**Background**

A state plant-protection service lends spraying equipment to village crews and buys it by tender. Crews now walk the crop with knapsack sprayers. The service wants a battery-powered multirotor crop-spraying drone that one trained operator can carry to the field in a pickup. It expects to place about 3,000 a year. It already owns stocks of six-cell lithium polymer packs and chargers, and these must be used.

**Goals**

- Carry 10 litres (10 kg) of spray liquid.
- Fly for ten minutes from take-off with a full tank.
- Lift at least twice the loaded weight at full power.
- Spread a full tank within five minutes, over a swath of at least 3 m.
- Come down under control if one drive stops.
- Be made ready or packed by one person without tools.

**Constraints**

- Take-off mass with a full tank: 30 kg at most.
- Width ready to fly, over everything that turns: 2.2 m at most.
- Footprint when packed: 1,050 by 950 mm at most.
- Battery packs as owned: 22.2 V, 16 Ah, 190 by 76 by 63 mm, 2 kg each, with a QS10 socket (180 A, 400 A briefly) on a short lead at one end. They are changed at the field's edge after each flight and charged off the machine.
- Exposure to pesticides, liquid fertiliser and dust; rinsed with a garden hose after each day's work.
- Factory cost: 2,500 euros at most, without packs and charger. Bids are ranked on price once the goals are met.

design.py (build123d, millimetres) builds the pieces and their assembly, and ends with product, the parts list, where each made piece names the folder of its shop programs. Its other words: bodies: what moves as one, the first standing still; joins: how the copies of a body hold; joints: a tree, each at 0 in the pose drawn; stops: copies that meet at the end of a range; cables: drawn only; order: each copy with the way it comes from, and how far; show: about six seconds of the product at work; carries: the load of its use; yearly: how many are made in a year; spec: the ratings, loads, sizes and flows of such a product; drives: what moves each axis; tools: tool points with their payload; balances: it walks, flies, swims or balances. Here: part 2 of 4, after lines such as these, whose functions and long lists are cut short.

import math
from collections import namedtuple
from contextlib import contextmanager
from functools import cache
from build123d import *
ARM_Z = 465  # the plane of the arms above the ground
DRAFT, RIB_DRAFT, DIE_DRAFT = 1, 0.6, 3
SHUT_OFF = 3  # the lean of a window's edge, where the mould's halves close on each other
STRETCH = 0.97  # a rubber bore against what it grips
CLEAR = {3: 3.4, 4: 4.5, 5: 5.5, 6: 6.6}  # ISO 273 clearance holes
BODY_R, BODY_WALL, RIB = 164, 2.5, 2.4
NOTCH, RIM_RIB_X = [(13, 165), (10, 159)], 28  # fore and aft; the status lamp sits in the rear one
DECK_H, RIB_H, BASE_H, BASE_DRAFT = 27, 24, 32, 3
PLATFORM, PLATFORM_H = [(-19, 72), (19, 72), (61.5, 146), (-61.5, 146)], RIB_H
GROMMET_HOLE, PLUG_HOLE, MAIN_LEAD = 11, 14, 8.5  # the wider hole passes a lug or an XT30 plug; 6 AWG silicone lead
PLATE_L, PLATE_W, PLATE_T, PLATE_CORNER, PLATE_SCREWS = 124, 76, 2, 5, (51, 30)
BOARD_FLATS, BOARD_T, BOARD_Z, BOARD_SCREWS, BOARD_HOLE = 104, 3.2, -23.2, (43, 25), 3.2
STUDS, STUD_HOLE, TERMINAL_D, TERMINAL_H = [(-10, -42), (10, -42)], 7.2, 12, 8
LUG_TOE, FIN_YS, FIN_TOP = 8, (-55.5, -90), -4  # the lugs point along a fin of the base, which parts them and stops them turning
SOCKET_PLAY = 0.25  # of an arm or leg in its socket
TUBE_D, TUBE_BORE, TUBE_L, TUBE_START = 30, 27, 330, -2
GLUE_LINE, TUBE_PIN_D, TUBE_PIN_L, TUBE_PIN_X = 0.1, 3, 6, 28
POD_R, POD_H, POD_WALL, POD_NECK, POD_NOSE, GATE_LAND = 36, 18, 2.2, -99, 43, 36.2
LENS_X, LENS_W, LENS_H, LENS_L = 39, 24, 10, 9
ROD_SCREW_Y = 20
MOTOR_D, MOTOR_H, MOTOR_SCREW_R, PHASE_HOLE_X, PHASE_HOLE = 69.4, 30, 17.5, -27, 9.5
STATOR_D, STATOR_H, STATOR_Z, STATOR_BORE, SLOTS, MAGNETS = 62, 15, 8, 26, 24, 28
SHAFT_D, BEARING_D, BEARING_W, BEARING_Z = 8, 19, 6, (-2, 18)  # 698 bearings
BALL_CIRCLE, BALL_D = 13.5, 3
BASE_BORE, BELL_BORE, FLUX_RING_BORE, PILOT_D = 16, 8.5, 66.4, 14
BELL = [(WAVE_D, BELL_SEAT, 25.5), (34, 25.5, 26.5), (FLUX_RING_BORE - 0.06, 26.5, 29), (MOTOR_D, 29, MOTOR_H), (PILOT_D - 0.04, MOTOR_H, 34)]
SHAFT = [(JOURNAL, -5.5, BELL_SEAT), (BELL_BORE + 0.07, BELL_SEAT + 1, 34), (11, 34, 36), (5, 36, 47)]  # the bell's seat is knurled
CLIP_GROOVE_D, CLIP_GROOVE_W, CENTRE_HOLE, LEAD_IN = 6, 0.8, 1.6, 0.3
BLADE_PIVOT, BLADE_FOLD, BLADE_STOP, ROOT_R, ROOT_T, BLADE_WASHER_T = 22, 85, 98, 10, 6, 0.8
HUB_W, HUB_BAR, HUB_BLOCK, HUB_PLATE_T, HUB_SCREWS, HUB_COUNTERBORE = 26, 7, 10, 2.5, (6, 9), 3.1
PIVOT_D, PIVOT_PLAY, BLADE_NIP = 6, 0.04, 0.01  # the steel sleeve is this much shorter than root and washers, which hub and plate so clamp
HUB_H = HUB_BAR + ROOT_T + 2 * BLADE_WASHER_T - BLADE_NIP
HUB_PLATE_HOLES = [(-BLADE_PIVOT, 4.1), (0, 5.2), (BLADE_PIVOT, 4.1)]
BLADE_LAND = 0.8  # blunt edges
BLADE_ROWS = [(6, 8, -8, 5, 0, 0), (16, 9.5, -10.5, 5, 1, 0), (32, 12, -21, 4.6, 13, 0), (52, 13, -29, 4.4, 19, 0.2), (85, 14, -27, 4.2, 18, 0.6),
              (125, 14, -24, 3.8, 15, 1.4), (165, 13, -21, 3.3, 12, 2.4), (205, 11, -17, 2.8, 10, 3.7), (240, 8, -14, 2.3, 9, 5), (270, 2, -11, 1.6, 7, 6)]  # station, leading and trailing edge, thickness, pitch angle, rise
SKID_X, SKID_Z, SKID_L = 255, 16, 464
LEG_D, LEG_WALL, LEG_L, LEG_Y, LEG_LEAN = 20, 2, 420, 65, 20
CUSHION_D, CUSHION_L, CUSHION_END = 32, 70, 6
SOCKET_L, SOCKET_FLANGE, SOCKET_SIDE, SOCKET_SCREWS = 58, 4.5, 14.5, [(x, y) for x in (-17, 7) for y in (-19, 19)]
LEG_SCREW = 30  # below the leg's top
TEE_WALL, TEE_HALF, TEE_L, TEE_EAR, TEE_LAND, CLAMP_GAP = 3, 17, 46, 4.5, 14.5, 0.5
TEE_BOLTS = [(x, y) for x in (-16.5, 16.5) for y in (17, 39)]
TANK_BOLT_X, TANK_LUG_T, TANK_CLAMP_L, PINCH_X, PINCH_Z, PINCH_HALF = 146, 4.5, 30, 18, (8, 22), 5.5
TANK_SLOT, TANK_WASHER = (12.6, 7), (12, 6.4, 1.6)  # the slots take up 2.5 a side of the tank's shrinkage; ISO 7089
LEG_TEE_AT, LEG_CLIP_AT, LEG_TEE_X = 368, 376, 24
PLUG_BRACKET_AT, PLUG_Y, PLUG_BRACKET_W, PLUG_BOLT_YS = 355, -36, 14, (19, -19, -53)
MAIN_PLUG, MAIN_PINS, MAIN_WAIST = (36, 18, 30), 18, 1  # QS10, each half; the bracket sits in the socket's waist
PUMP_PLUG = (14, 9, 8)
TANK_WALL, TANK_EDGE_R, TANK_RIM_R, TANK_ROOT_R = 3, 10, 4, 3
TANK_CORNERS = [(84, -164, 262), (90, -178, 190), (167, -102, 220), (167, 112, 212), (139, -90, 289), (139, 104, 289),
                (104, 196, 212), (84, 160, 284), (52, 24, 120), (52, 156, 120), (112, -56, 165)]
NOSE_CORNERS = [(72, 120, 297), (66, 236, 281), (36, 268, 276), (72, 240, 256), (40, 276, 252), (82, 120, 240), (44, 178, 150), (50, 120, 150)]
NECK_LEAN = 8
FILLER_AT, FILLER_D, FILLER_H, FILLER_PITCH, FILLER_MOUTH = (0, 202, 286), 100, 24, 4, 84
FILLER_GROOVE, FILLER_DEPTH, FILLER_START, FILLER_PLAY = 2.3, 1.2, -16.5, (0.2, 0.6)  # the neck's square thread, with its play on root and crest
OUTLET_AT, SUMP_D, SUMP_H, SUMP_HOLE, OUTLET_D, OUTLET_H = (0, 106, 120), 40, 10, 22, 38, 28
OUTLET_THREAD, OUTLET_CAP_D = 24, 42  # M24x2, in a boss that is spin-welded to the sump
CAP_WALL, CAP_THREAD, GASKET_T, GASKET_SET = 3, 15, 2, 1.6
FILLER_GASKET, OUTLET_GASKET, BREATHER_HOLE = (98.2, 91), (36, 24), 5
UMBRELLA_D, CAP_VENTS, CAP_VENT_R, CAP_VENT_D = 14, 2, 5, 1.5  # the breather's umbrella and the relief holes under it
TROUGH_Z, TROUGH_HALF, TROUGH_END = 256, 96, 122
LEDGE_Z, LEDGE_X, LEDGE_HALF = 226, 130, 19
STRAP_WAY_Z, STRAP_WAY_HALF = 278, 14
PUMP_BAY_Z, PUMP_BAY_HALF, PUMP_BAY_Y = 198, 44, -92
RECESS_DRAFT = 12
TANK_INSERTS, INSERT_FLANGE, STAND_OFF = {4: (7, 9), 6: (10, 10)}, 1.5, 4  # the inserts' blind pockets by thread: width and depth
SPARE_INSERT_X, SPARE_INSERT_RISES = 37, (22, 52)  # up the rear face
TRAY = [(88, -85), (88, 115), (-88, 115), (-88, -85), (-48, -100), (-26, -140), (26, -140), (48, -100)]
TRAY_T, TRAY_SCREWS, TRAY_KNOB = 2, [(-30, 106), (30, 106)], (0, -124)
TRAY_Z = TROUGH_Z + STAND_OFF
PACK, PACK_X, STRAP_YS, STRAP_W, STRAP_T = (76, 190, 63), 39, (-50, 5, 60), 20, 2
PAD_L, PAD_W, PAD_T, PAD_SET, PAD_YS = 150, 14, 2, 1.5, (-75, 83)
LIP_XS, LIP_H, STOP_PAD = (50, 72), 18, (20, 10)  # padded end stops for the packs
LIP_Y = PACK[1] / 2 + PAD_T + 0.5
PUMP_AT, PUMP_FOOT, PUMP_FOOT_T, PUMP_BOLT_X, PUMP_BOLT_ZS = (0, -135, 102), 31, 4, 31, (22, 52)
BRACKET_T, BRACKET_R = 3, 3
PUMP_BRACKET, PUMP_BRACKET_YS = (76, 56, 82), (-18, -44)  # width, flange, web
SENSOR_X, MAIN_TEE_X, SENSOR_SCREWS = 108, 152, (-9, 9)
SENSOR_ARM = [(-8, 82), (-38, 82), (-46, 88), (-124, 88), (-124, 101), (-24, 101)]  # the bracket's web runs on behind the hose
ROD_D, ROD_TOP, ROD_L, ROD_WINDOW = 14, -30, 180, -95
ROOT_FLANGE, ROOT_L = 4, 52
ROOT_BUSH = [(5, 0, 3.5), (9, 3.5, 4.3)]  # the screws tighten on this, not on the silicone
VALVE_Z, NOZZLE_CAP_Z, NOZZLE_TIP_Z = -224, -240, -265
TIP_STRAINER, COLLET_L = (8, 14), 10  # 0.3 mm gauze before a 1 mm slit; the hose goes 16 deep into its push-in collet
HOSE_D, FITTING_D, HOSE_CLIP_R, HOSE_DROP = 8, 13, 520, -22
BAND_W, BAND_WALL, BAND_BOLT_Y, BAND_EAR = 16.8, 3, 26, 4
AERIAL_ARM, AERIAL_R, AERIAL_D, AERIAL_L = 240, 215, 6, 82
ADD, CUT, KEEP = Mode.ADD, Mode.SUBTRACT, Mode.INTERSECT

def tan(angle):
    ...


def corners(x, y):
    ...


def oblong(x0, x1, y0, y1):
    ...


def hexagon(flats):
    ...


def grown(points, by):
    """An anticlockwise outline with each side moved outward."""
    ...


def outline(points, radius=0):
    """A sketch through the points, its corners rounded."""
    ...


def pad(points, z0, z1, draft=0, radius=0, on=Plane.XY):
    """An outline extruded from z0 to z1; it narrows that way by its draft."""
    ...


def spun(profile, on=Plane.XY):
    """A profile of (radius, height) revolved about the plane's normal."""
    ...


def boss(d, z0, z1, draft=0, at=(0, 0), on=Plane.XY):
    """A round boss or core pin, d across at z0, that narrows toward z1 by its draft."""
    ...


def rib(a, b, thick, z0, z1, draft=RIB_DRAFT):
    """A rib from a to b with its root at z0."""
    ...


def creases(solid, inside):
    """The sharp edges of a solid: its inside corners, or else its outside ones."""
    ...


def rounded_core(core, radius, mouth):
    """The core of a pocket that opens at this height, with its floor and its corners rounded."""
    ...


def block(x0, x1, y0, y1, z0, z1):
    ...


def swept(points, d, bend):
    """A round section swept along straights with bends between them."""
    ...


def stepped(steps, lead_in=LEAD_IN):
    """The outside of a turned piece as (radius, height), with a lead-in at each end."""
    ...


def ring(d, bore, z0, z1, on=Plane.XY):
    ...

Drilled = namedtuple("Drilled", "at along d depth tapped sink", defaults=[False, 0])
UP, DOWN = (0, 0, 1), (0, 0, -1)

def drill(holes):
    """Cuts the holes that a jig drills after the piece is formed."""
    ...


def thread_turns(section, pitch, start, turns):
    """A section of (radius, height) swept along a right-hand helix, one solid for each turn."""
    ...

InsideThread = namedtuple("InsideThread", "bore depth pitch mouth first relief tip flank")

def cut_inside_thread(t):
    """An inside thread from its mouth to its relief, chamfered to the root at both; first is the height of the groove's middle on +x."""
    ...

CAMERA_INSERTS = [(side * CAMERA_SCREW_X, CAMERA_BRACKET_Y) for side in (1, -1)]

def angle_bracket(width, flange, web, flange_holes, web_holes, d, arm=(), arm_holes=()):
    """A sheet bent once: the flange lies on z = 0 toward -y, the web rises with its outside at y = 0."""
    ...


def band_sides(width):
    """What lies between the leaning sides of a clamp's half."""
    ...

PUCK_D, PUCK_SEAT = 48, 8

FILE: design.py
def make_motor_shaft():
    with BuildPart() as part:
        with BuildSketch(Plane.XZ):
            Polygon((0, SHAFT[0][1] + CENTRE_HOLE), (CENTRE_HOLE * tan(30), SHAFT[0][1]), *stepped(SHAFT), (0, SHAFT[-1][2]), align=None)
        revolve()
        add(ring(SHAFT_D + 1, CLIP_GROOVE_D, BEARING_Z[0] - CLIP_GROOVE_W, BEARING_Z[0]), mode=CUT)
    return part.part


def make_stator():
    with BuildPart() as part:
        with BuildSketch():
            Circle(STATOR_D / 2)
            with PolarLocations(STATOR_D / 2 - 4, SLOTS):
                Rectangle(14, 1.6, mode=CUT)
            Circle(STATOR_BORE / 2, mode=CUT)
        extrude(amount=STATOR_H)
        with BuildSketch(Plane.XY.offset(-2)):  # coils
            with PolarLocations(STATOR_D / 2 - 6, SLOTS, 180 / SLOTS):
                Rectangle(8, 3.6)
        extrude(amount=STATOR_H + 4)
    return part.part


def make_bearing_inner_ring():
    with BuildPart() as part:
        add(ring(11.5, SHAFT_D, 0, BEARING_W))
        with Locations((0, 0, BEARING_W / 2)):
            Torus(BALL_CIRCLE / 2, BALL_D / 2 + 0.1, mode=CUT)
    return part.part


def make_bearing_outer_ring():  # with its balls, which are drawn as one ring
    with BuildPart() as part:
        add(ring(BEARING_D, 12.1, 0, BEARING_W))
        with Locations((0, 0, BEARING_W / 2)):
            Torus(BALL_CIRCLE / 2, BALL_D / 2)
    return part.part


def make_magnet_ring():
    with BuildPart() as part:
        add(ring(MOTOR_D, FLUX_RING_BORE, -3, BELL[2][2] - STATOR_Z))
        with BuildSketch():
            with PolarLocations(STATOR_D / 2 + 1.5, MAGNETS):
                Rectangle(2.2, 5.6)
        extrude(amount=STATOR_H)
    return part.part


ESC_L, ESC_W, ESC_H = 46, 30, 11


def make_speed_controller():
    with BuildPart() as part:
        add(pad(corners(ESC_L / 2, ESC_W / 2), 0, ESC_H, radius=3))  # the potting covers the board and the solder joints of all its leads
        add([boss(10, 2, 19, 0, (y, 9.5), Plane.YZ) for y in (-7, 7)])  # capacitors
        add(block(ESC_L / 2 - 2, ESC_L / 2, -10, 10, 5, 20))  # lamp board
        add([boss(4, ESC_L / 2, ESC_L / 2 + 3, 0, (y, POD_H - POD_WALL), Plane.YZ) for y in (-6, 0, 6)])
    return part.part


def make_lamp_lens():
    with BuildPart() as part:
        add(pad(corners(LENS_W / 2 + 1.5, LENS_H / 2 + 1.5), 0, 1.5))
        add(pad(corners(LENS_W / 2, LENS_H / 2), 1.5, LENS_L, 2, 2))
        fillet(part.faces().sort_by(Axis.Z)[-1].edges(), 1.5)
        add(pad(corners(LENS_W / 2 - 1.5, LENS_H / 2 - 1.5), 0, LENS_L - 1.5, 2, 1), mode=CUT)
    return part.part


def make_propeller_hub():
    with BuildPart() as part:
        with BuildSketch():
            SlotCenterToCenter(2 * BLADE_PIVOT, HUB_W)
        extrude(amount=HUB_BAR)
        with BuildSketch():
            Rectangle(2 * HUB_BLOCK, HUB_W)
        extrude(amount=HUB_H)
        Hole(PILOT_D / 2)
        with Locations((BLADE_PIVOT, 0), (-BLADE_PIVOT, 0)):
            Hole(2)
        with Locations(*[(x, y, HUB_H) for x, y in corners(*HUB_SCREWS)]):
            CounterBoreHole(CLEAR[3] / 2, 3, HUB_COUNTERBORE)
    return part.part


def make_hub_plate():
    with BuildPart() as part:
        with BuildSketch():
            SlotCenterToCenter(2 * BLADE_PIVOT, HUB_W)
            for x, d in HUB_PLATE_HOLES:
                with Locations((x, 0)):
                    Circle(d / 2, mode=CUT)
        extrude(amount=HUB_PLATE_T)
    return part.part


def make_pivot_sleeve():
    with BuildPart() as part:
        with BuildSketch(Plane.XZ):
            Polygon((2.05, 0), *stepped([(PIVOT_D - PIVOT_PLAY, 0, HUB_H - HUB_BAR)], 0.1), (2.05, HUB_H - HUB_BAR), align=None)
        revolve()
    return part.part


AEROFOIL = [(0, 0), (0.08, 0.62), (0.3, 1), (0.6, 0.76), (0.85, 0.32), (1, 0)]  # share of the chord, share of the thickness


def blade_section(x, lead, trail, thick, angle, rise):
    def face_curve(side, share):
        spots = [(lead + (trail - lead) * c, side * (BLADE_LAND / 2 + share * (thick - BLADE_LAND) * t)) for c, t in AEROFOIL]
        return Edge.make_spline([Vector(x, y, rise + y * tan(angle) + h) for y, h in spots], parameters=[0, 0.12, 0.33, 0.62, 0.86, 1])

    camber = 0.5 + min(angle, 7) / 14
    top, bottom = face_curve(1, camber), face_curve(-1, 1 - camber)
    return Face(Wire([top, Edge.make_line(top @ 1, bottom @ 1), bottom, Edge.make_line(bottom @ 0, top @ 0)]))


BLADE_HOLE = [Drilled((0, 0, ROOT_T / 2), DOWN, PIVOT_D, ROOT_T + 4)]


def make_blade_ccw(holes=BLADE_HOLE):
    with BuildPart() as part:
        loft([blade_section(*row) for row in BLADE_ROWS])
        with BuildSketch():
            with Locations((3, 0)):
                SlotCenterToCenter(6, 2 * ROOT_R)
            with Locations((-ROOT_R, 0)):  # a flat where the gate is trimmed
                Rectangle(0.8, ROOT_R, mode=CUT)
        extrude(amount=ROOT_T / 2, both=True)
        Hole(PIVOT_D / 2 - 0.25)
        drill(holes)
    return part.part


def make_blade_cw(holes=BLADE_HOLE):
    other_hand = make_blade_ccw(holes)
    with BuildPart() as part:
        mirror(other_hand, Plane.XZ)
    return part.part


# ---------------------------------------------------------------- undercarriage
LEVEL = Plane(Rot(0, LEG_LEAN, 0))  # a level plane, seen from a piece that sits on a leg
LEG_START = LEG_D / 2
SOCKET_AT = (ARM_Z - BASE_H - SKID_Z) / math.cos(math.radians(LEG_LEAN))
TANK_CLAMP_AT = (LEDGE_Z + INSERT_FLANGE - SKID_Z) / math.cos(math.radians(LEG_LEAN))
TANK_LUG_X = TANK_BOLT_X - SKID_X + (LEDGE_Z + INSERT_FLANGE - SKID_Z) * tan(LEG_LEAN)
PINCH_END = Plane(Pos(PINCH_X + 4.3, 0, TANK_CLAMP_L) * Rot(Y=90 - SHUT_OFF))  # the face that the tank clamp's slit opens on
LEG_SEAT = LEG_START + LEG_L - SOCKET_AT
LEG_HOLES = [Drilled((0, LEG_D / 2, LEG_L - LEG_SCREW), (0, -1, 0), CLEAR[3], LEG_D + 2)]
SKID_HOLES = [Drilled((LEG_D / 2, 0, z), (-1, 0, 0), CLEAR[3], LEG_D + 2) for z in (-LEG_Y, LEG_Y)]
SOCKET_HOLES = [Drilled(tuple(LEVEL.from_local_coords(at)), tuple(-LEVEL.z_dir), CLEAR[4], SOCKET_FLANGE + 2) for at in SOCKET_SCREWS]
SOCKET_HOLES += [Drilled((0, side * (SOCKET_SIDE + 0.5), LEG_SEAT - LEG_SCREW), (0, -side, 0), CLEAR[3], 8) for side in (1, -1)]
TANK_CLAMP_HOLES = [Drilled((0, 0, TANK_CLAMP_L), DOWN, LEG_D, TANK_CLAMP_L + 14, sink=LEG_D + 1.5)]
TANK_CLAMP_HOLES += [Drilled((PINCH_X, PINCH_HALF + 0.5, z), (0, -1, 0), CLEAR[3], 2 * PINCH_HALF + 3) for z in PINCH_Z]


def make_leg():
    with BuildPart() as part:
        add(ring(LEG_D, LEG_D - 2 * LEG_WALL, 0, LEG_L))
        drill(LEG_HOLES)
    return part.part


def make_skid():
    with BuildPart() as part:
        add(ring(LEG_D, LEG_D - 2 * LEG_WALL, -SKID_L / 2, SKID_L / 2))
        drill(SKID_HOLES)
    return part.part


def make_skid_cushion():
    with BuildPart() as part:
        add(boss(CUSHION_D, 0, CUSHION_L))
        fillet(part.edges().sort_by(Axis.Z)[-1], 5)
        with Locations((0, 0, CUSHION_L - 10), (0, 0, CUSHION_L - 18)):
            Torus(CUSHION_D / 2 + 0.4, 1, mode=CUT)
        add(boss(STRETCH * LEG_D, 0, CUSHION_L - CUSHION_END), mode=CUT)
    return part.part


def make_leg_socket(holes=SOCKET_HOLES, bored=True):
    with BuildPart() as part:
        add(pad(oblong(-23, 15.5, -24.5, 24.5), 12, -20, DRAFT, 5))
        split(bisect_by=LEVEL.offset(-SOCKET_FLANGE))
        add(boss(28.4, 12, -SOCKET_L, RIB_DRAFT))
        add(rib((0, -SOCKET_SIDE - 0.6), (0, SOCKET_SIDE + 0.6), 7.5, 12, -SOCKET_L))  # lands for the cross screws
        gusset = rib((-22, 0), (0, 0), 4, 12, -SOCKET_L)
        add(gusset & pad([(0, 12), (-22, 12), (-22, 3), (-12, 6 - SOCKET_L), (0, 6 - SOCKET_L)], -5, 5, on=Plane.XZ))
        split(bisect_by=LEVEL, keep=Keep.BOTTOM)
        add(boss(LEG_D + SOCKET_PLAY, -SOCKET_L, LEG_SEAT) if bored else boss(LEG_D, -SOCKET_L, LEG_SEAT, RIB_DRAFT), mode=CUT)
        add(boss(22, 12, LEG_SEAT + 3, DRAFT), mode=CUT)
        drill(holes)
    return part.part


def make_tank_clamp(holes=TANK_CLAMP_HOLES):
    tip = TANK_LUG_X - 8
    with BuildPart() as part:
        add(pad(oblong(tip, 0, -12.5, 12.5), -12, TANK_CLAMP_L, RIB_DRAFT, 3))
        split(bisect_by=LEVEL.offset(TANK_LUG_T), keep=Keep.BOTTOM)
        slope = pad([(0, -12), (0, TANK_CLAMP_L), (-10, TANK_CLAMP_L), (tip, 18), (tip, -12)], -15, 15, on=Plane.XZ)
        add([rib((tip + 3, y), (0, y), 3.6, -12, TANK_CLAMP_L) & slope for y in (-9.5, 9.5)])
        add(boss(28, -12, TANK_CLAMP_L, RIB_DRAFT))
        add(rib((0, 0), (PINCH_X + 8, 0), 2 * PINCH_HALF + 0.4, -12, TANK_CLAMP_L))
        split(bisect_by=PINCH_END, keep=Keep.BOTTOM)
        split(bisect_by=LEVEL)
        add(tank_clamp_core(), mode=CUT)
        drill(holes)
    return part.part


def tank_clamp_core():
    """The cored bore with its slit, and the slot for the tank's screw."""
    slot = Pos(LEVEL.from_local_coords((TANK_LUG_X, 0, TANK_LUG_T / 2))) * pad(corners(TANK_SLOT[0] / 2, TANK_SLOT[1] / 2), -6, 6, RIB_DRAFT, 3.3)
    return [boss(LEG_D - 0.3, -12, TANK_CLAMP_L, RIB_DRAFT) + rib((0, 0), (PINCH_X + 8, 0), 4, -12, TANK_CLAMP_L), slot]


def make_tee_half():
    r, wing = LEG_D / 2 + TEE_WALL, TEE_BOLTS[-1][0] + 4.5
    with BuildPart() as part:
        add([boss(2 * r, -30, 30, on=Plane.YZ), boss(2 * r - 0.4, 0, -TEE_L - 1, on=Plane.XZ)])
        add([block(-wing, wing, 0, TEE_L, 0, TEE_EAR), boss(8, 0, TEE_LAND, DRAFT)])
        add(pad([(-TEE_HALF, -20), (TEE_HALF, -20), (TEE_HALF, 8), (wing, 13), (wing, TEE_L), (-wing, TEE_L), (-wing, 13), (-TEE_HALF, 8)], CLAMP_GAP, 15, 2, 3), mode=KEEP)
        add([boss(LEG_D, -30, 30, on=Plane.YZ), boss(LEG_D, -6, -TEE_L - 1, on=Plane.XZ)], mode=CUT)
        with Locations((0, 0), *TEE_BOLTS):
            Hole(CLEAR[3] / 2)
    return part.part


def double_clip(tube, held, reach):
    """A soft ring that is stretched over a tube, with a second ring beside it."""
    with BuildPart() as part:
        with BuildSketch():
            Circle(tube / 2 + 2)
            Rectangle(reach, 5, align=(Align.MIN, Align.CENTER))
            with Locations((reach, 0)):
                Circle(held / 2 + 2)
                Circle(held / 2, mode=CUT)
            Circle(STRETCH * tube / 2, mode=CUT)
        extrude(amount=8)
    return part.part


def make_arm_hose_clip():
    return double_clip(TUBE_D, HOSE_D + 0.4, -HOSE_DROP)


def make_leg_clip():
    return double_clip(LEG_D, STRETCH * FITTING_D, LEG_TEE_X)


def plug_bracket_seats():
    """For the leg and for the socket's waist."""
    y, z = MAIN_PLUG[1] / 2 - MAIN_WAIST + 0.4, MAIN_PLUG[0] / 2 - MAIN_WAIST
    return [boss(LEG_D, -PLUG_BRACKET_W, PLUG_BRACKET_W, on=Plane.YZ), pad(oblong(-PLUG_BRACKET_W, PLUG_BRACKET_W, PLUG_Y - y, PLUG_Y + y), 0, z, DRAFT)]


def make_plug_bracket():
    """One of two like halves; x lies along the leg."""
    w, y, top = PLUG_BRACKET_W, MAIN_PLUG[1] / 2 - MAIN_WAIST + BAND_WALL + 0.4, MAIN_PLUG[0] / 2 - MAIN_WAIST + BAND_WALL
    ends = PLUG_BOLT_YS[-1] - 5, PLUG_BOLT_YS[0] + 5
    with BuildPart() as part:
        add([boss(LEG_D + 2 * BAND_WALL, -w, w, on=Plane.YZ), block(-w, w, *ends, 0, BAND_EAR), pad(oblong(-w, w, PLUG_Y - y, PLUG_Y + y), 0, top, DRAFT)])
        add(pad(oblong(-w / 2 - 0.1, w / 2 + 0.1, *ends), CLAMP_GAP, top, RIB_DRAFT, 4), mode=KEEP)
        add(band_sides(w), mode=KEEP)
        add(plug_bracket_seats(), mode=CUT)
        with Locations(*[(0, at) for at in PLUG_BOLT_YS]):
            Hole(CLEAR[3] / 2)
    return part.part


# ---------------------------------------------------------------- tank
FILLER = Plane(Pos(FILLER_AT) * Rot(-NECK_LEAN, 0, 0))
OUTLET = Plane(Pos(OUTLET_AT) * Rot(180 - NECK_LEAN, 0, 0))


def faceted(half, inset):
    """The faceted body through these corners and their mirror images, with rounded edges."""
    with BuildPart(mode=Mode.PRIVATE) as part:
        ConvexPolyhedron([(side * x, y, z) for x, y, z in half for side in (1, -1)], align=Align.NONE)
        for facet in [Plane(face).offset(-TANK_EDGE_R) for face in part.faces()]:
            split(bisect_by=facet, keep=Keep.BOTTOM)
        offset(amount=TANK_EDGE_R - inset, kind=Kind.ARC)
    return part.part


def recess(floor, z0, z1, inset):
    """A pocket that opens from its floor at z0 toward z1, with rounded corners."""
    with BuildPart(mode=Mode.PRIVATE) as part:
        add(pad(grown(floor, abs(z1 - z0) * tan(RECESS_DRAFT)), z1, z0, RECESS_DRAFT))
        if inset:
            offset(amount=inset, kind=Kind.INTERSECTION)
        fillet(part.edges(), 4 + inset)
    return part.part


@cache
def tank_body(inset=0):
    """The tank's outside, or with an inset the room in it."""
    with BuildPart(mode=Mode.PRIVATE) as part:
        add(faceted(TANK_CORNERS, inset))
        add(faceted(NOSE_CORNERS, inset))
        fillet(part.edges(Select.NEW), TANK_ROOT_R + inset)
        trough = [recess(oblong(-TROUGH_HALF, TROUGH_HALF, -220, TROUGH_END), TROUGH_Z, 320, inset), recess(corners(190, STRAP_WAY_HALF), STRAP_WAY_Z, 320, inset)]
        pump_bay = recess(oblong(-PUMP_BAY_HALF, PUMP_BAY_HALF, -220, PUMP_BAY_Y), PUMP_BAY_Z, 110, inset)
        ledges = [Rot(Z=a) * recess(oblong(LEDGE_X, 190, y - LEDGE_HALF, y + LEDGE_HALF), LEDGE_Z, 310, inset) for a in (0, 180) for y in (-LEG_Y, LEG_Y)]
        for hollow in (trough, pump_bay, ledges):
            add(hollow, mode=CUT)
            fillet(part.edges(Select.NEW), TANK_RIM_R - inset)
        add([boss(FILLER_D - 2 * inset, -15, FILLER_H - inset, on=FILLER), boss(SUMP_D - 2 * inset, -15, SUMP_H - inset, on=OUTLET)])
        fillet(part.edges(Select.NEW), TANK_ROOT_R + inset)
    return part.part


PUMP_WEB_Y = PUMP_AT[1] + PUMP_FOOT + BRACKET_T
LEDGE_INSERTS = [Pos(x, y, LEDGE_Z) for x, y in corners(TANK_BOLT_X, LEG_Y)]
TRAY_INSERTS = [Pos(x, y, TROUGH_Z) for x, y in (*TRAY_SCREWS, TRAY_KNOB)]
PUMP_INSERTS = [Location((side * PUMP_BOLT_X, PUMP_WEB_Y + y, PUMP_BAY_Z), (180, 0, 0)) for side in (1, -1) for y in PUMP_BRACKET_YS]
REAR_FACE = Plane((0, *TANK_CORNERS[1][1:]), (1, 0, 0), (0, TANK_CORNERS[1][2] - TANK_CORNERS[0][2], TANK_CORNERS[0][1] - TANK_CORNERS[1][1]))
SPARE_INSERTS = [REAR_FACE.location * Pos(side * SPARE_INSERT_X, rise) for side in (1, -1) for rise in SPARE_INSERT_RISES]
POCKETED = [("Tank insert M6", 6, LEDGE_INSERTS), ("Tank insert M4", 4, PUMP_INSERTS + SPARE_INSERTS), ("Tank stand-off", 4, TRAY_INSERTS)]
OUTLET_HOLE = Drilled(tuple(OUTLET.offset(SUMP_H).origin), tuple(-OUTLET.z_dir), SUMP_HOLE, 12)
FILLER_TOP, FILLER_TURNS = FILLER.offset(FILLER_H).location, 5


def insert_rooms(wall=0):
    """The inserts' blind pockets, or with a wall the skin that closes over them: no fastener reaches the liquid."""
    rooms = []
    for _, m, places in POCKETED:
        d, depth = TANK_INSERTS[m]
        room = boss(d + 2 * wall, 0.5 - wall / 2, -depth - wall)
        rooms += [at * (room.fillet(wall, [room.edges().sort_by(Axis.Z)[0]]) if wall else room) for at in places]
    return rooms


def make_tank():  # rotomoulded, since no parison passes its offset neck
    groove = oblong(FILLER_D / 2 - FILLER_DEPTH, FILLER_D / 2 + 0.5, -FILLER_GROOVE / 2, FILLER_GROOVE / 2)
    with BuildPart() as part:
        add(tank_body())
        add(tank_body(TANK_WALL), mode=CUT)
        add(boss(FILLER_MOUTH, FILLER_H - 2 * TANK_WALL, FILLER_H, on=FILLER), mode=CUT)
        add(insert_rooms(TANK_WALL))
        add(insert_rooms(), mode=CUT)
        drill([OUTLET_HOLE])
        for turn in thread_turns(groove, FILLER_PITCH, FILLER_START, FILLER_TURNS):
            add(FILLER_TOP * turn, mode=CUT)
    return part.part


CAP_TOP = GASKET_SET + CAP_WALL
FILLER_THREAD = InsideThread(FILLER_D - 2 * (FILLER_DEPTH - FILLER_PLAY[0]), FILLER_DEPTH - FILLER_PLAY[0] + FILLER_PLAY[1], FILLER_PITCH, -CAP_THREAD, FILLER_START - FILLER_PITCH / 2, (-5, 0.2), FILLER_PITCH / 2, 0)


def make_filler_cap(threaded=True):
    r = FILLER_D / 2
    with BuildPart() as part:
        add(boss(FILLER_D + 2 * CAP_WALL, -CAP_THREAD, CAP_TOP, DRAFT))
        fillet(part.edges().sort_by(Axis.Z)[-1], 2)
        with PolarLocations(0, 12):  # grips
            add(rib((r + 0.5, 0), (r + CAP_WALL + 1.3, 0), r / 4, -CAP_THREAD, CAP_TOP - 2.5, DRAFT))
        add(boss(FILLER_THREAD.bore - 0.4, -CAP_THREAD, GASKET_SET, DRAFT), mode=CUT)
        add(spun([(r - 3, CAP_TOP), (r, CAP_TOP), (r - 0.3, CAP_TOP + 4), (r - 2.7, CAP_TOP + 4)]))
        with PolarLocations(0, 3, 90):  # spokes
            add(rib((10, 0), (r - 1.5, 0), 4, CAP_TOP, CAP_TOP + 3.5, 3))
        add(boss(32, CAP_TOP, CAP_TOP + 5, 5))
        add(boss(26, GASKET_SET, CAP_TOP + 2, 5), mode=CUT)
        Hole(BREATHER_HOLE / 2)
        with PolarLocations(CAP_VENT_R, CAP_VENTS):
            Hole(CAP_VENT_D / 2)
        if threaded:
            cut_inside_thread(FILLER_THREAD)
    return part.part


def make_breather_valve():  # its bill lets air in, and its umbrella lifts to let pressure out; the bill is drawn open
    waist, lip = BREATHER_HOLE / 2 + 0.15, UMBRELLA_D / 2
    umbrella = [(r, CAP_WALL + z) for r, z in ((waist, 0), (3.5, 0), (3.5, 0.6), (CAP_VENT_R, 0.6), (lip, -0.2), (lip, 0.2), (CAP_VENT_R, 1), (1.5, 1))]
    with BuildPart() as part:
        add(spun([(0.5, -8), (1, -8), (waist + 0.6, -1), (waist + 0.6, 0), (waist, 0), *umbrella, (1.5, -2)]))
    return part.part


SPIGOT_D, SPIGOT_END, RELIEF_D, RELIEF_W, RELIEF_Z, OUTLET_BORE = 12, 24, 20.8, 4.6, -3, 16
OUTLET_FILLET = CAP_WALL / 2

def make_outlet_cap(threaded=True):
    r = OUTLET_CAP_D / 2
    with BuildPart() as part:
        add(boss(OUTLET_CAP_D, GASKET_SET, CAP_THREAD, DRAFT))
        with PolarLocations(0, 8):  # grips
            add(rib((r - 2, 0), (r + 1.3, 0), 4.5, GASKET_SET, CAP_THREAD - 2, DRAFT))
        fillet(creases(part.part, True).group_by(Axis.Z)[0], 0.8)
        add(boss(OUTLET_CAP_D - 2 * CAP_WALL, CAP_THREAD, CAP_TOP, DRAFT), mode=CUT)
        add([boss(SPIGOT_D + 2, CAP_TOP, SPIGOT_END - 14, DRAFT), boss(SPIGOT_D + 0.1, SPIGOT_END - 14, SPIGOT_END, RIB_DRAFT)])
        fillet(part.edges().filter_by_position(Axis.Z, CAP_TOP - 0.1, CAP_TOP + 0.1), OUTLET_FILLET)
        add(boss(OUTLET_THREAD, GASKET_SET, -CAP_THREAD) if threaded else boss(OUTLET_THREAD + 1, GASKET_SET, -CAP_THREAD, DRAFT))
        add([rounded_core(boss(OUTLET_BORE, -CAP_THREAD, GASKET_SET, DRAFT), OUTLET_FILLET, -CAP_THREAD), boss(8.6, GASKET_SET, SPIGOT_END, RIB_DRAFT)], mode=CUT)
        if threaded:
            with BuildSketch(Plane.XZ):  # the thread's relief
                add(outline(oblong(RELIEF_D / 2, RELIEF_D / 2 + RELIEF_W, RELIEF_Z, RELIEF_Z + RELIEF_W), OUTLET_FILLET))
            revolve(mode=CUT)
    return part.part


def make_outlet_boss():
    """z = 0 is the gasket's seat; its pilot enters the sump."""
    root = SUMP_H - OUTLET_H
    with BuildPart() as part:
        add([boss(OUTLET_D, 0, root), boss(SUMP_HOLE - 0.2, root, root - TANK_WALL)])
        add([boss(OUTLET_THREAD, 0, -CAP_THREAD - 1.5), boss(19, 0, root - TANK_WALL)], mode=CUT)
    return part.part


def mesh_thimble(d, length, spigot):
    """A cage that is shut at its far end; the gauze over its four windows is left out"""
    with BuildPart() as part:
        add([boss(d, 0, length), boss(d + 1.5, 0, 1)] + ([boss(d, 0, -spigot, DRAFT)] if spigot else []))
        add(boss(d - 2, -spigot, length - 1), mode=CUT)
        with PolarLocations(0, 4):
            add(block(0, d, -d / 5, d / 5, 2.5, length - 2), mode=CUT)
    return part.part


def washer(d, bore, thick):
    with BuildPart() as part:
        with BuildSketch():
            Circle(d / 2)
            Circle(bore / 2, mode=CUT)
        extrude(amount=thick)
    return part.part


def make_filler_gasket():
    return washer(*FILLER_GASKET, GASKET_T)


def make_outlet_gasket():
    return washer(*OUTLET_GASKET, GASKET_T)


def make_strainer():
    r = FILLER_MOUTH / 2
    with BuildPart() as part:
        add(spun([(0, -36), (r - 8, -36), (r - 0.4, -4), (r - 0.4, 0), (r + 3, 0), (r + 3, 1.2), (r - 1.4, 1.2), (r - 1.4, -4), (r - 8.8, -35), (0, -35)]))
        with Locations((0, 0, -35)), GridLocations(6, 0, 8, 1):
            Box(3, 44, 4, mode=CUT)
    return part.part


LIP_ROOT = LIP_Y - TRAY_T  # where the lips' bends begin; their radius is one thickness


def tray_sketch(lip=0):
    """The flat of the plate, with this length of each lip."""
    with BuildSketch(mode=Mode.PRIVATE) as sketch:
        add(outline(TRAY, 8))
        for sx, sy in corners(1, 1):
            add(outline(oblong(sx * (LIP_XS[0] - TRAY_T), sx * (LIP_XS[1] + TRAY_T), sy * (LIP_ROOT - TRAY_T), sy * (LIP_ROOT + 30))), mode=CUT)
            add(outline(oblong(sx * LIP_XS[0], sx * LIP_XS[1], sy * (LIP_ROOT - 8), sy * (LIP_ROOT + lip))))
        strap = PACK_X + PACK[0] / 2 + STRAP_T / 2
        with Locations(*[(x, y) for x in (-strap, 11 - strap, 0, strap - 11, strap) for y in STRAP_YS]):
            SlotOverall(STRAP_W + 6, 4, rotation=90, mode=CUT)
        for side in (1, -1):  # herringbone vents
            with Locations((side * 35, 15)), GridLocations(0, 13.5, 1, 10):
                SlotOverall(48, 6, rotation=-side * 20, mode=CUT)
        with Locations(*TRAY_SCREWS, TRAY_KNOB):
            Circle(CLEAR[4] / 2, mode=CUT)
    return sketch.face()


def make_battery_plate():
    with BuildPart() as part:
        extrude(tray_sketch(), TRAY_T)
        with BuildSketch(Plane.YZ.offset(LIP_XS[0])) as section:
            back = LIP_Y + TRAY_T
            Polygon((LIP_ROOT - 1, 0), (back, 0), (back, LIP_H), (LIP_Y, LIP_H), (LIP_Y, TRAY_T), (LIP_ROOT - 1, TRAY_T), align=None)
            fillet(section.vertices().sort_by_distance((back, 0))[0], 2 * TRAY_T)
            fillet(section.vertices().sort_by_distance((LIP_Y, TRAY_T))[0], TRAY_T)
        lip = extrude(amount=LIP_XS[1] - LIP_XS[0], mode=Mode.PRIVATE)
        with PolarLocations(0, 2):
            add([lip, lip.mirror(Plane.YZ)])
    return part.part


def make_stop_pad():
    with BuildPart() as part:
        with BuildSketch():
            RectangleRounded(*STOP_PAD, 2)
        extrude(amount=PAD_T)
    return part.part


def make_battery_pad():
    with BuildPart() as part:
        with BuildSketch():
            RectangleRounded(PAD_L, PAD_W, 3)
        extrude(amount=PAD_T)
    return part.part


PUMP_BRACKET_Z = PUMP_BAY_Z - INSERT_FLANGE
PUMP_BOLTS = [(side * PUMP_BOLT_X, z) for side in (1, -1) for z in PUMP_BOLT_ZS]
PUMP_ANGLE = (*PUMP_BRACKET, [(side * PUMP_BOLT_X, y) for side in (1, -1) for y in PUMP_BRACKET_YS], [(x, PUMP_BRACKET_Z - PUMP_AT[2] - z) for x, z in PUMP_BOLTS], CLEAR[4],
              SENSOR_ARM, [(-SENSOR_X - x, PUMP_BRACKET_Z - PUMP_AT[2]) for x in SENSOR_SCREWS])


def make_pump_bracket():
    return angle_bracket(*PUMP_ANGLE)


# ---------------------------------------------------------------- spray circuit
PUMP_SOCKET = Pos(-24, 0, 60) * Rot(Y=-90)


def make_pump():
    """Motor above, diaphragm head below; the origin lies between the ports."""
    with BuildPart() as part:
        add(boss(52, 34, 91))
        fillet(part.edges().sort_by(Axis.Z)[-1], 4)
        add(pad(corners(25, 25), -10, 34, radius=8))
        add(pad(corners(19, 16), -10, -32, 3, 4))  # pressure switch
        add(boss(5, -32, -34))
        add([ring(53, 50.8, z, z + 0.8) for z in (38, 80)], mode=CUT)  # seams of the motor's end caps
        with Locations((22, -19), (-22, -19)):  # tie bolts in their ears
            add([boss(9, 81, 86), boss(9, 20, 34), boss(4, 17, 86), boss(7, 86, 88.5), pad(hexagon(7), 20, 17)])
        add(pad(oblong(-13, 13, 17, 29), 24, 29, 8, 5.5, Plane.XZ))  # valve cover with its two ducts and five screws
        add([pad([(side * x, z) for x, z in ((5, -5), (13, -4), (10, 21), (2, 20))], 24, 28, 8, 3.5, Plane.XZ) for side in (1, -1)])
        add([boss(5, 22, 27, 0, at, Plane.XZ) for at in ((15, 31), (-15, 31), (16, 10), (-16, 10), (0, -6))])
        add([PUMP_SOCKET * keyed(PUMP_PLUG, 0, PUMP_PLUG[2]), PUMP_SOCKET * keyed(PUMP_PLUG, PUMP_PLUG[2], 1.8 * PUMP_PLUG[2], 0.8)])
        add([block(-14, 14, 15, PUMP_FOOT, 16, 60), block(-38, 38, PUMP_FOOT - PUMP_FOOT_T, PUMP_FOOT, 14, 62)])
        add([boss(10.5, -20, -38, on=Plane.YZ), boss(8.5, 20, 38, on=Plane.YZ)])
        add([boss(8, -10, -39, on=Plane.YZ), boss(6.5, 10, 39, on=Plane.YZ), pad(corners(15, 15), -6, 6, radius=6)], mode=CUT)  # ports and chamber
        add([boss(42, 49.8, 80.2), boss(6.1, 12, 91), boss(24, 16, 28)], mode=CUT)  # rooms for rotor and eccentric
        drill([Drilled((x, PUMP_FOOT, z), (0, -1, 0), CLEAR[4], PUMP_FOOT_T) for x, z in PUMP_BOLTS])
    return part.part


def make_pump_rotor():
    with BuildPart() as part:
        add([boss(40, 50, 80), boss(6, 12.1, 90), boss(16, 18, 26, 0, (2, 0))])
    return part.part


ELBOW_DROP = OUTLET_H + 39
ELBOW_AT = OUTLET.offset(ELBOW_DROP).origin


def make_outlet_elbow():
    """A 12 mm push-in socket and a 10 mm barb."""
    seat = OUTLET_H + SPIGOT_END - ELBOW_DROP
    with BuildPart() as part:
        add([boss(18, seat - 13, seat + 2), boss(15, seat, 7.5), boss(10.5, 0, -24, on=Plane.YZ)])
        add([boss(SPIGOT_D, seat, seat - 13), boss(8.4, seat, 4.5), boss(8, 0, -24, on=Plane.YZ)], mode=CUT)
    return part.part


def make_suction_hose():
    _, y, z = ELBOW_AT - Vector(PUMP_AT)
    way = [(-27, 0, 0), (-115, 0, 0), (-180, 10, -38), (-190, 120, -76), (-110, y, z - 20), (-55, y, z), (-10, y, z)]
    with BuildPart() as part:
        add(swept(way, 14, 45))
        add(swept(way, 10, 45), mode=CUT)
    return part.part


def make_pressure_hose():
    with BuildPart() as part:
        add(ring(12, 8, 27, SENSOR_X - 16, Plane.YZ))
    return part.part


def ear_clamp(hose):
    """As closed on a hose along x."""
    with BuildPart() as part:
        add([boss(hose + 0.7, -3.5, 3.5, on=Plane.YZ), block(-3.5, 3.5, -2.5, 2.5, 0, hose / 2 + 3)])
        add(boss(hose - 0.5, -3.5, 3.5, on=Plane.YZ), mode=CUT)
    return part.part


def make_flow_sensor():
    with BuildPart() as part:
        add(boss(30, -9, 12))
        with PolarLocations(15, 4, 45):
            add(boss(6, -4, 13))
        add([boss(8.5, 0, -28, on=Plane.YZ), boss(12, 0, MAIN_TEE_X - SENSOR_X - 10, on=Plane.YZ)])
        add(block(-13, 13, 5, PUMP_FOOT, -4, 4))  # foot
        drill([Drilled((x, PUMP_FOOT, 0), (0, -1, 0), 3, 9) for x in SENSOR_SCREWS])
        add([boss(6.5, -28, 40, on=Plane.YZ), boss(22, -5, 5)], mode=CUT)
    return part.part


TEE_RUN, TEE_STOP = 20, 10


def hose_tee(branch):
    """A push-in tee: its run along z, its branch along x."""
    with BuildPart() as part:
        add([boss(FITTING_D, -TEE_RUN, TEE_RUN), boss(11, 0, 8, on=Plane.YZ), boss(branch + 5, 8, TEE_RUN + 2, on=Plane.YZ)])
        add([boss(6.6, -TEE_RUN, TEE_RUN), boss(6, 0, TEE_STOP, on=Plane.YZ), boss(branch, TEE_STOP, TEE_RUN + 2, on=Plane.YZ)], mode=CUT)
        add([boss(HOSE_D, side * TEE_STOP, side * TEE_RUN) for side in (1, -1)], mode=CUT)
    return part.part


def make_reducer():
    with BuildPart() as part:
        add(spun([(4, -14), (6.5, -14), (6.5, 0), (5.5, 2), (5.5, 14), (2.9, 14), (2.9, 4), (2, 4), (2, -4), (4, -4)]))
    return part.part


REDUCER = Pos(-55, 0, -50) * Rot(Y=125)  # from the rotor's axis


def make_nozzle_hose():
    way = [*(tuple((REDUCER * Pos(0, 0, z)).position) for z in (4, 40)), (0, 0, ROD_WINDOW - 15), (0, 0, ROD_TOP - ROD_L - 6)]
    with BuildPart() as part:
        add(swept(way, 6, 40))
        add(swept(way, 4, 40), mode=CUT)
    return part.part


def make_rod_root():
    with BuildPart() as part:
        with BuildSketch():
            SlotOverall(2 * ROD_SCREW_Y + 14, 24, rotation=90)
        extrude(amount=ROOT_FLANGE)
        add(boss(22, ROOT_FLANGE, ROOT_L, DRAFT))
        add(boss(ROD_D - 0.6, -ROD_TOP - POD_H, ROOT_L), mode=CUT)
        with Locations((0, ROD_SCREW_Y), (0, -ROD_SCREW_Y)):
            Hole(ROOT_BUSH[0][0] / 2)
    return part.part


def make_root_bush():
    with BuildPart() as part:
        add([ring(d, 3.2, z0, z1) for d, z0, z1 in ROOT_BUSH])
    return part.part


def make_drop_rod():
    with BuildPart() as part:
        add(ring(ROD_D, ROD_D - 2, -ROD_L, 0))
        with BuildSketch(Plane.YZ):  # the hose enters here
            with Locations((0, ROD_WINDOW - ROD_TOP)):
                SlotOverall(32, 7.5, rotation=90)
        extrude(amount=-ROD_D, mode=CUT)
    return part.part


def make_nozzle_body():
    """The origin is on the axis of the drip valve."""
    seat, end = ROD_TOP - ROD_L - VALVE_Z, NOZZLE_CAP_Z - VALVE_Z - 10
    with BuildPart() as part:
        add([boss(18, end + 10, seat + 12), boss(16, end, end + 10)])
        add(spun([(0, 0), (8, 0), (8, -10), (14, -13), (14, -27), (7, -29), (7, -37), (0, -37)], Plane.YZ))
        add([Plane.YZ * Rot(Z=a) * block(13, 15.5, -1, 1, -26, -14) for a in range(0, 360, 45)])  # grips on the valve's nut
        add([block(8, 15, -4, 4, seat + 3, seat + 11), boss(5, -6, 6, 0, (12, seat + 7), Plane.XZ)])  # the clamp's ear and screw
        add(boss(ROD_D, seat, seat + 12), mode=CUT)
        add([boss(11, seat, seat + COLLET_L), boss(9, seat + COLLET_L, seat + COLLET_L + 2)])  # collet and release ring, inside the rod
        add([boss(6, seat - 4, seat + COLLET_L + 2), boss(4, end, seat), boss(TIP_STRAINER[0] + 1.6, end, end + TIP_STRAINER[1] + 0.1), block(-4, 4, -1, 1, end, end + TIP_STRAINER[1] + 2)], mode=CUT)
        add([ring(7, 5.6, z, z + 1) for z in (seat + 1, seat + 6)])  # its O-ring and its steel teeth
    return part.part


def make_nozzle_cap():
    tip = NOZZLE_TIP_Z - NOZZLE_CAP_Z
    with BuildPart() as part:
        add(spun([(0, 0), (12, 0), (12, -14), (9, -16), (9, -20), (5, -21), (4, tip), (0, tip)]))
        add(pad(corners(2.5, 18), -3, -17, 3))  # wings
        with PolarLocations(0, 6):
            add(block(8, 10.2, -1, 1, -20, -14))
        add([boss(16, 0, -10), boss(4, -10, tip + 3), boss(1.2, -10, tip), block(-6, 6, -0.5, 0.5, tip, tip + 1.5)], mode=CUT)
    return part.part


# ---------------------------------------------------------------- bought electrics
def case(length, width, height, edge=2):
    with BuildPart() as part:
        Box(length, width, height, align=(Align.CENTER, Align.CENTER, Align.MIN))
        fillet(part.edges().filter_by(Axis.Z), 2 * edge)
        chamfer(part.faces().sort_by(Axis.Z)[-1].edges(), edge / 2)
    return part.part


CONTROLLER, POWER_MODULE, RECEIVER, STATUS_LAMP = (62, 44, 15), (40, 28, 12), (46, 36, 13), (16, 19, 6)


def make_flight_controller():
    with BuildPart() as part:
        add(case(*CONTROLLER))
        with Locations((0, 0, CONTROLLER[2] / 2)), GridLocations(CONTROLLER[0], 4.5, 2, 8):  # keyed sockets
            Box(6, 3, 8, mode=CUT)
        with Locations((0, 0, CONTROLLER[2] / 2)), GridLocations(14, CONTROLLER[1], 3, 2):  # flutes in its sides
            Box(5, 2, CONTROLLER[2], mode=CUT)
    return part.part


def make_satellite_receiver():
    with BuildPart() as part:
        add(boss(PUCK_D, 0, 8))
        fillet(part.edges().sort_by(Axis.Z)[-1], 3)
        add(ring(35, 32, 7.5, 8), mode=CUT)  # the seam round its lid
    return part.part


def make_camera():
    """It looks along z from its back."""
    with BuildPart() as part:
        with BuildSketch():
            SlotOverall(100, 30)
        extrude(amount=24)
        fillet(part.faces().sort_by(Axis.Z)[-1].edges(), 3)
        with BuildSketch(Plane.XY.offset(24)):  # the face lies behind a rim
            SlotOverall(92, 23)
        extrude(amount=-0.8, mode=CUT)
        add([pad([(-20, 4), (20, 4), (27, 16), (-27, 16)], side * 15, side * 14, 30, on=Plane.XZ) for side in (1, -1)], mode=CUT)  # panels in its top and bottom
        add(boss(18, 23, 32, 3))
        add([boss(13, 32, 30, 30)] + [boss(19, 24, 20, 40, (x, 0)) for x in (-35, 35)], mode=CUT)  # lens and lamps
        add([boss(3, 0, 8, 0, (x, 0)) for x, y in CAMERA_INSERTS], mode=CUT)
    return part.part


def make_aerial():
    with BuildPart() as part:
        add(boss(AERIAL_D, 0, AERIAL_L))
        fillet(part.edges().sort_by(Axis.Z)[-1], 2)
    return part.part


PACK_SOCKET = Pos(0, -PACK[1] / 2 - 18, 42) * Rot(X=-90)


def make_battery():  # its socket hangs on a short lead, beside a balance lead
    socket = PACK_SOCKET * main_connector(True)
    with BuildPart() as part:
        Box(*PACK, align=(Align.CENTER, Align.CENTER, Align.MIN))
        fillet(part.edges(), 5)
        add(socket)
    return part.part


def make_series_link():  # between the packs' plugs
    x = PACK_X - MAIN_PINS / 2
    with BuildPart() as part:
        add(swept([(-x, 0, 0), (-x, -x, 0), (x, -x, 0), (x, 0, 0)], MAIN_LEAD, x - 3))
    return part.part


def make_battery_strap():
    half = PACK_X + PACK[0] / 2
    with BuildPart() as part:
        with BuildSketch(Plane.XZ) as loop:
            for grow, mode in ((STRAP_T, ADD), (0, CUT)):
                band = outline(oblong(-half - grow, half + grow, -TRAY_T - PAD_SET - grow, PACK[2] + grow))
                add(band.fillet_2d(5 + grow, band.vertices().group_by(Axis.Y)[-1]), mode=mode)
        extrude(loop.sketch, STRAP_W / 2, both=True)
        add(pad(corners(8, STRAP_W / 2 + 2), PACK[2] + 0.5, PACK[2] + 3.5, radius=2))  # buckle
    return part.part


def keyed(size, z0, z1, inset=0):
    """The outline of an XT connector: two corners are cut off, so that it fits one way only."""
    y, x, nick = size[0] / 2, size[1] / 2, size[1] / 3
    return pad(grown([(x, nick - y), (x, y), (-x, y), (-x, nick - y), (nick - x, -y), (x - nick, -y)], -inset), z0, z1)


def xt_socket(size):
    with BuildPart() as part:
        add([keyed(size, 0, size[2]), keyed(size, size[2], 1.8 * size[2], 0.8)])
    return part.part


def xt_plug(size):
    with BuildPart() as part:
        add(keyed(size, size[2], 3 * size[2]))
        add(keyed(size, size[2], 1.8 * size[2], 0.82), mode=CUT)
    return part.part


def main_connector(socket):
    length, width, height = MAIN_PLUG
    with BuildPart() as part:
        add(pad(corners(length / 2, width / 2), 0, height if socket else -height, radius=3))
        add(keyed((length - 4, width - 4), 0, 12, 0.02 if socket else 0).rotate(Axis.Z, 90), mode=CUT if socket else ADD)
        if socket:
            low, high = ((height + side * (PLUG_BRACKET_W + 0.2)) / 2 for side in (-1, 1))
            add(pad(corners(length, width), low, high) - pad(corners(length / 2 - MAIN_WAIST, width / 2 - MAIN_WAIST), low, high, radius=2), mode=CUT)
    return part.part


LUG_T, LUG_L, LUG_BARREL = 2, 22, 9.6


def make_power_terminal():
    with BuildPart() as part:
        add([boss(TERMINAL_D, 0, TERMINAL_H), boss(STUD_HOLE - 0.2, 0, -BOARD_T)])
        add(boss(6, TERMINAL_H, 0.5), mode=CUT)
    return part.part


def make_cable_lug():
    barrel = (0, LUG_BARREL / 2 + 0.1)
    with BuildPart() as part:
        add([boss(12, 0, LUG_T), block(-4, 4, -12, 0, 0, LUG_T), boss(LUG_BARREL, 10, LUG_L, 0, barrel, Plane.XZ)])
        add([boss(6.4, 0, LUG_T), boss(MAIN_LEAD, LUG_L - 3, LUG_L, 0, barrel, Plane.XZ)], mode=CUT)
    return part.part


def o_ring(bore, cord):
    with BuildPart() as part:
        Torus((bore + cord) / 2, cord / 2)
    return part.part


def grommet(hole, leads, rim=1.5, barb=0.8):
    """It grips each lead in a hole of its own; drawn stretched, and without its slits"""
    waist, lip = hole / 2, hole / 2 + rim
    with BuildPart() as part:
        add(spun([(0, -1.5), (lip, -1.5), (lip, 0), (waist, 0), (waist, BODY_WALL), (waist + barb, BODY_WALL), (waist - 0.3, BODY_WALL + 1.5), (0, BODY_WALL + 1.5)]))
        for x, y, d in leads:
            with Locations((x, y)):
                Hole(d / 2)
    return part.part


# ---------------------------------------------------------------- fasteners
CAP_HEADS = {3: (5.5, 2.5), 4: (7, 3), 5: (8.5, 4), 6: (10, 5)}  # ISO 4762: head, key
BUTTON_HEADS = {3: (5.7, 1.65, 2), 4: (7.6, 2.2, 2.5), 6: (10.5, 3.3, 4)}  # ISO 7380: head, height, key
LOCKNUTS = {3: (5.5, 2.4, 4), 4: (7, 3.2, 5), 5: (8, 4.7, 6.2)}  # ISO 10511: flats, hexagon, height


def cap_screw(m, length):
    head, key = CAP_HEADS[m]
    with BuildPart() as part:
        add(spun([(0, -length), *stepped([(m, -length, 0), (head, 0, m)], m / 10), (0, m)]))
        add(pad(hexagon(key), 0.45 * m, m), mode=CUT)
    return part.part


def button_screw(m, length):
    head, height, key = BUTTON_HEADS[m]
    with BuildPart() as part:
        with BuildSketch(Plane.XZ):
            with BuildLine():
                edge = Polyline((0.65 * key, height), (0, height), (0, -length), (m / 2, -length), (m / 2, 0), (head / 2, 0), (head / 2, 0.15 * height))
                RadiusArc(edge @ 0, edge @ 1, 0.6 * head)
            make_face()
        revolve()
        add(pad(hexagon(key), 0.35 * height, height), mode=CUT)
    return part.part


def make_tube_pin():
    with BuildPart() as part:
        add(boss(TUBE_PIN_D, 0, TUBE_PIN_L))
        chamfer(part.edges().filter_by(GeomType.CIRCLE), 0.2)
    return part.part


def make_tapping_screw():
    with BuildPart() as part:
        add(spun([(0, -9.5), (0.3, -9.5), (1.45, -7.2), (1.45, 0), (2.75, 0), (2.75, 1.4), (1.8, 2.4), (0, 2.4)]))
        add([pad(corners(1.5, 0.35), 1.1, 2.4), pad(corners(0.35, 1.5), 1.1, 2.4)], mode=CUT)
    return part.part


def make_thumb_screw():
    with BuildPart() as part:
        add(spun([(0, -12), *stepped([(4, -12, 0), (8, 0, 6), (16, 6, 9.5)]), (0, 9.5)]))
    return part.part


def nut(m, flats, thick, height):
    with BuildPart() as part:
        with BuildSketch():
            RegularPolygon(flats / 2, 6, major_radius=False)
        extrude(amount=thick)
        add(boss(0.94 * flats, thick, height, 14))
        Hole(m / 2)
    return part.part


def heat_insert(m, hole, length):
    """Drawn at its hole's size: the knurl melts into the boss"""
    with BuildPart() as part:
        add(ring(hole, m, -length, 0))
    return part.part


def tank_insert(m, collar):
    """z = 0 is the tank's face. Drawn at its pocket's size: the knurl melts in, and the melt fills the grooves"""
    d, depth = TANK_INSERTS[m]
    with BuildPart() as part:
        add([ring(d + 4, m, 0, collar), ring(d, m, 1 - depth, 0)])
        add([ring(d + 1, (d + m) / 2, -z - 1.5, -z) for z in (2, 5)], mode=CUT)
    return part.part


def make_e_clip():
    with BuildPart() as part:
        with BuildSketch():
            Circle(6)
            Circle(CLIP_GROOVE_D / 2, mode=CUT)
            Polygon((0, -2.6), (7, -2.6), (7, 2.6), (0, 2.6), align=None, mode=CUT)
        extrude(amount=0.7)
    return part.part


# ---------------------------------------------------------------- where each copy goes, in the order of assembly
# Every screw without a locknut takes thread-locking compound; the M4 bolts through the arm tubes are tightened to 0.8 N m only
PLACES, BODIES, JOINS, ORDER = {}, {"frame": []}, [], []
JOINTS, STOPS, DRIVES, CABLES = [], [], [], []
benches = [ORDER]
FLIP = Rot(180, 0, 0)
ALONG_X = Plane.YZ.location
CENTRE = Pos(0, 0, ARM_Z)


def heading(place, way=UP):
    return [round(v, 5) for v in (place * Pos(way)).position - place.position]


def spot(place, at=(0, 0, 0)):
    return [round(v, 3) for v in (place * Pos(at)).position]


def copy_of(piece, place, body="frame"):
    PLACES.setdefault(piece, []).append(place)
    name = f"{piece}-{len(PLACES[piece])}"
    BODIES.setdefault(body, []).append(name)
    return name


def fit(piece, place, way=UP, travel=30, body="frame", join=None, **how):
    """Puts one copy in, from a direction in its own frame; join is (kind, other copies)."""
    name = copy_of(piece, place, body)
    benches[-1].append({"put": [name], **(how or {"from": heading(place, way), "travel": travel})})
    if join:
        JOINS.extend([name, other, join[0]] for other in join[1:])
    return name


@contextmanager
def built_aside(name, way=None, travel=0, **how):
    """What is fitted meanwhile is built on the bench, and goes in as one."""
    benches.append([])
    yield
    steps = benches.pop()
    benches[-1] += [{"group": name, "steps": steps}, {"put": ["@" + name], **({"from": list(way), "travel": travel} if way else {}), **how}]


def bolt(screw, locknut, place, grip, **more):
    fit(screw, place, travel=grip + 15, **more)
    fit(locknut, place * Pos(0, 0, -grip) * FLIP, travel=13, **more)


def hinge(name, on, place, **more):
    JOINTS.append({"name": name, "type": "hinge", "on": on, "moves": name, "at": spot(place), "axis": heading(place), **more})


def on_leg(sx, sy, station):
    """A place on a leg: z up the leg, x outward."""
    return Pos(sx * SKID_X, sy * LEG_Y, SKID_Z) * Rot(Z=90 - 90 * sx) * Rot(Y=-LEG_LEAN) * Pos(0, 0, station)


def on_arm(angle, r, y=0, z=0):
    return CENTRE * Rot(Z=angle) * Pos(r, y, z)


PUMP = Pos(PUMP_AT)
MAIN_TEE = PUMP * Pos(MAIN_TEE_X, 0) * Rot(Z=180)
LEG_TEES = {side: on_leg(side, -1, LEG_TEE_AT) * Pos(LEG_TEE_X, 0) for side in (1, -1)}
LEAD_CLIP = on_leg(-1, -1, 190) * Rot(Z=90)
MAIN_CONNECTOR = on_leg(-1, -1, PLUG_BRACKET_AT - MAIN_PLUG[2] / 2) * Rot(Z=180) * Pos(0, PLUG_Y)
BOARD_TOP = BOARD_Z + BOARD_T
CONTROLLER_AT = CENTRE * Pos(0, 0, DECK_H + PLATE_T)
POWER_MODULE_AT, RECEIVER_AT = (CENTRE * Pos(0, y, PLATFORM_H) for y in (112, -107))
STATUS_LAMP_AT = CENTRE * Pos(0, -NOTCH[1][1]) * Rot(X=90 - RIB_DRAFT) * Pos(0, DECK_H - STATUS_LAMP[1] / 2)
PACK_Z = TRAY_Z + TRAY_T + PAD_SET
PACK_PLUGS = {side: Pos(side * PACK_X, 0, PACK_Z) * PACK_SOCKET for side in (-1, 1)}
LUGS = {side: CENTRE * Pos(x, y, BOARD_TOP + TERMINAL_H) * Rot(Z=-side * LUG_TOE) for side, (x, y) in zip((-1, 1), STUDS)}


def fit_tank():
    tank = fit("Tank", Pos())
    for insert, _, places in POCKETED:
        for at in places:
            fit(insert, at, travel=15, join=("press", tank))  # set hot; each M6 carries 40 N in hover, and pulls out at about 1.4 kN
    neck = OUTLET.offset(OUTLET_H).location
    fit("Outlet boss", neck, join=("weld", tank))
    fit("Outlet gasket", neck)
    with built_aside("outlet", heading(neck), 55):
        cap = fit("Outlet cap", neck)
        fit("Suction strainer", neck * Pos(0, 0, -CAP_THREAD) * FLIP, join=("press", cap))
    elbow = fit("Outlet elbow", OUTLET.offset(ELBOW_DROP).location, join=("press", cap))  # elbow, tees and reducers grip by collet and O-ring
    fit("Pump bracket", Pos(0, PUMP_WEB_Y, PUMP_BRACKET_Z) * Rot(Y=180), travel=90)
    for at in PUMP_INSERTS:
        fit("Cap screw M4x12", at * Pos(0, 0, INSERT_FLANGE + BRACKET_T))
    pump, rotor = copy_of("Pump", PUMP), copy_of("Pump rotor", PUMP, "pump")
    ORDER.append({"put": [pump, rotor], "from": [0, 0, -1], "travel": 130})
    hinge("pump", "frame", PUMP * Pos(0, 0, 50))
    DRIVES.append({"joint": "pump", "by": [pump, rotor], "rated": 0.13, "peak": 0.3, "speed": 3500 * 6})
    for x, z in PUMP_BOLTS:
        bolt("Cap screw M4x14", "Locknut M4", PUMP * Pos(x, PUMP_FOOT - PUMP_FOOT_T, z) * Rot(X=90), PUMP_FOOT_T + BRACKET_T)
    with built_aside("suction line", (-1, 0, 0), 30):
        hose = fit("Suction hose", PUMP, join=("press", pump, elbow))
        for at in (PUMP * Pos(-33, 0), Pos(ELBOW_AT) * Pos(-17, 0) * FLIP):
            fit("Hose clamp 14", at, (1, 0, 0), 12, join=("clamp", hose))
    with built_aside("pressure line", (1, 0, 0), 30):
        hose = fit("Pressure hose", PUMP, join=("press", pump))
        for x, end in ((33, -1), (SENSOR_X - 22, 1)):
            fit("Hose clamp 12", PUMP * Pos(x, 0), (end, 0, 0), 12, join=("clamp", hose))
    sensor = fit("Flow sensor", PUMP * Pos(SENSOR_X, 0), (1, 0, 0), join=("press", hose))
    for x in SENSOR_SCREWS:
        fit("Button screw M3x10", PUMP * Pos(SENSOR_X + x, PUMP_FOOT + BRACKET_T) * Rot(X=-90))
    fit("Main tee", MAIN_TEE, (-1, 0, 0), join=("press", sensor))
    with built_aside("tray", UP, 70):
        plate = fit("Battery plate", Pos(0, 0, TRAY_Z))
        for y in PAD_YS:
            fit("Battery pad", Pos(0, y, TRAY_Z + TRAY_T), join=("glue", plate))
        for sx, sy in corners(1, 1):
            fit("Stop pad", Pos(sx * sum(LIP_XS) / 2, sy * LIP_Y, TRAY_Z + LIP_H - STOP_PAD[1] / 2) * Rot(X=90 * sy), join=("glue", plate))
        for y in STRAP_YS[::2]:  # laid through the slots on the bench, and closed over the packs by hook and loop; drawn closed
            fit("Battery strap", Pos(0, y, PACK_Z), join=("tie", "Battery-1", "Battery-2"), in_place="threaded")
    for at, screw in zip(TRAY_INSERTS, ("Cap screw M4x12", "Cap screw M4x12", "Thumb screw")):
        fit(screw, at * Pos(0, 0, STAND_OFF + TRAY_T))
    fit("Strainer", FILLER_TOP, travel=45)
    with built_aside("filler", heading(FILLER_TOP), 24, lead=FILLER_PITCH, at=spot(FILLER_TOP)):
        cap = fit("Filler cap", FILLER_TOP, body="filler cap")
        fit("Breather valve", FILLER_TOP * Pos(0, 0, CAP_TOP + 2), body="filler cap", join=("snap", cap))
        fit("Filler gasket", FILLER_TOP, DOWN, body="filler cap", join=("press", cap))
    hinge("filler cap", "frame", FILLER_TOP, type="screw", pitch=FILLER_PITCH, range=[0, 360 * (FILLER_TURNS - 1)], comes_out=True)
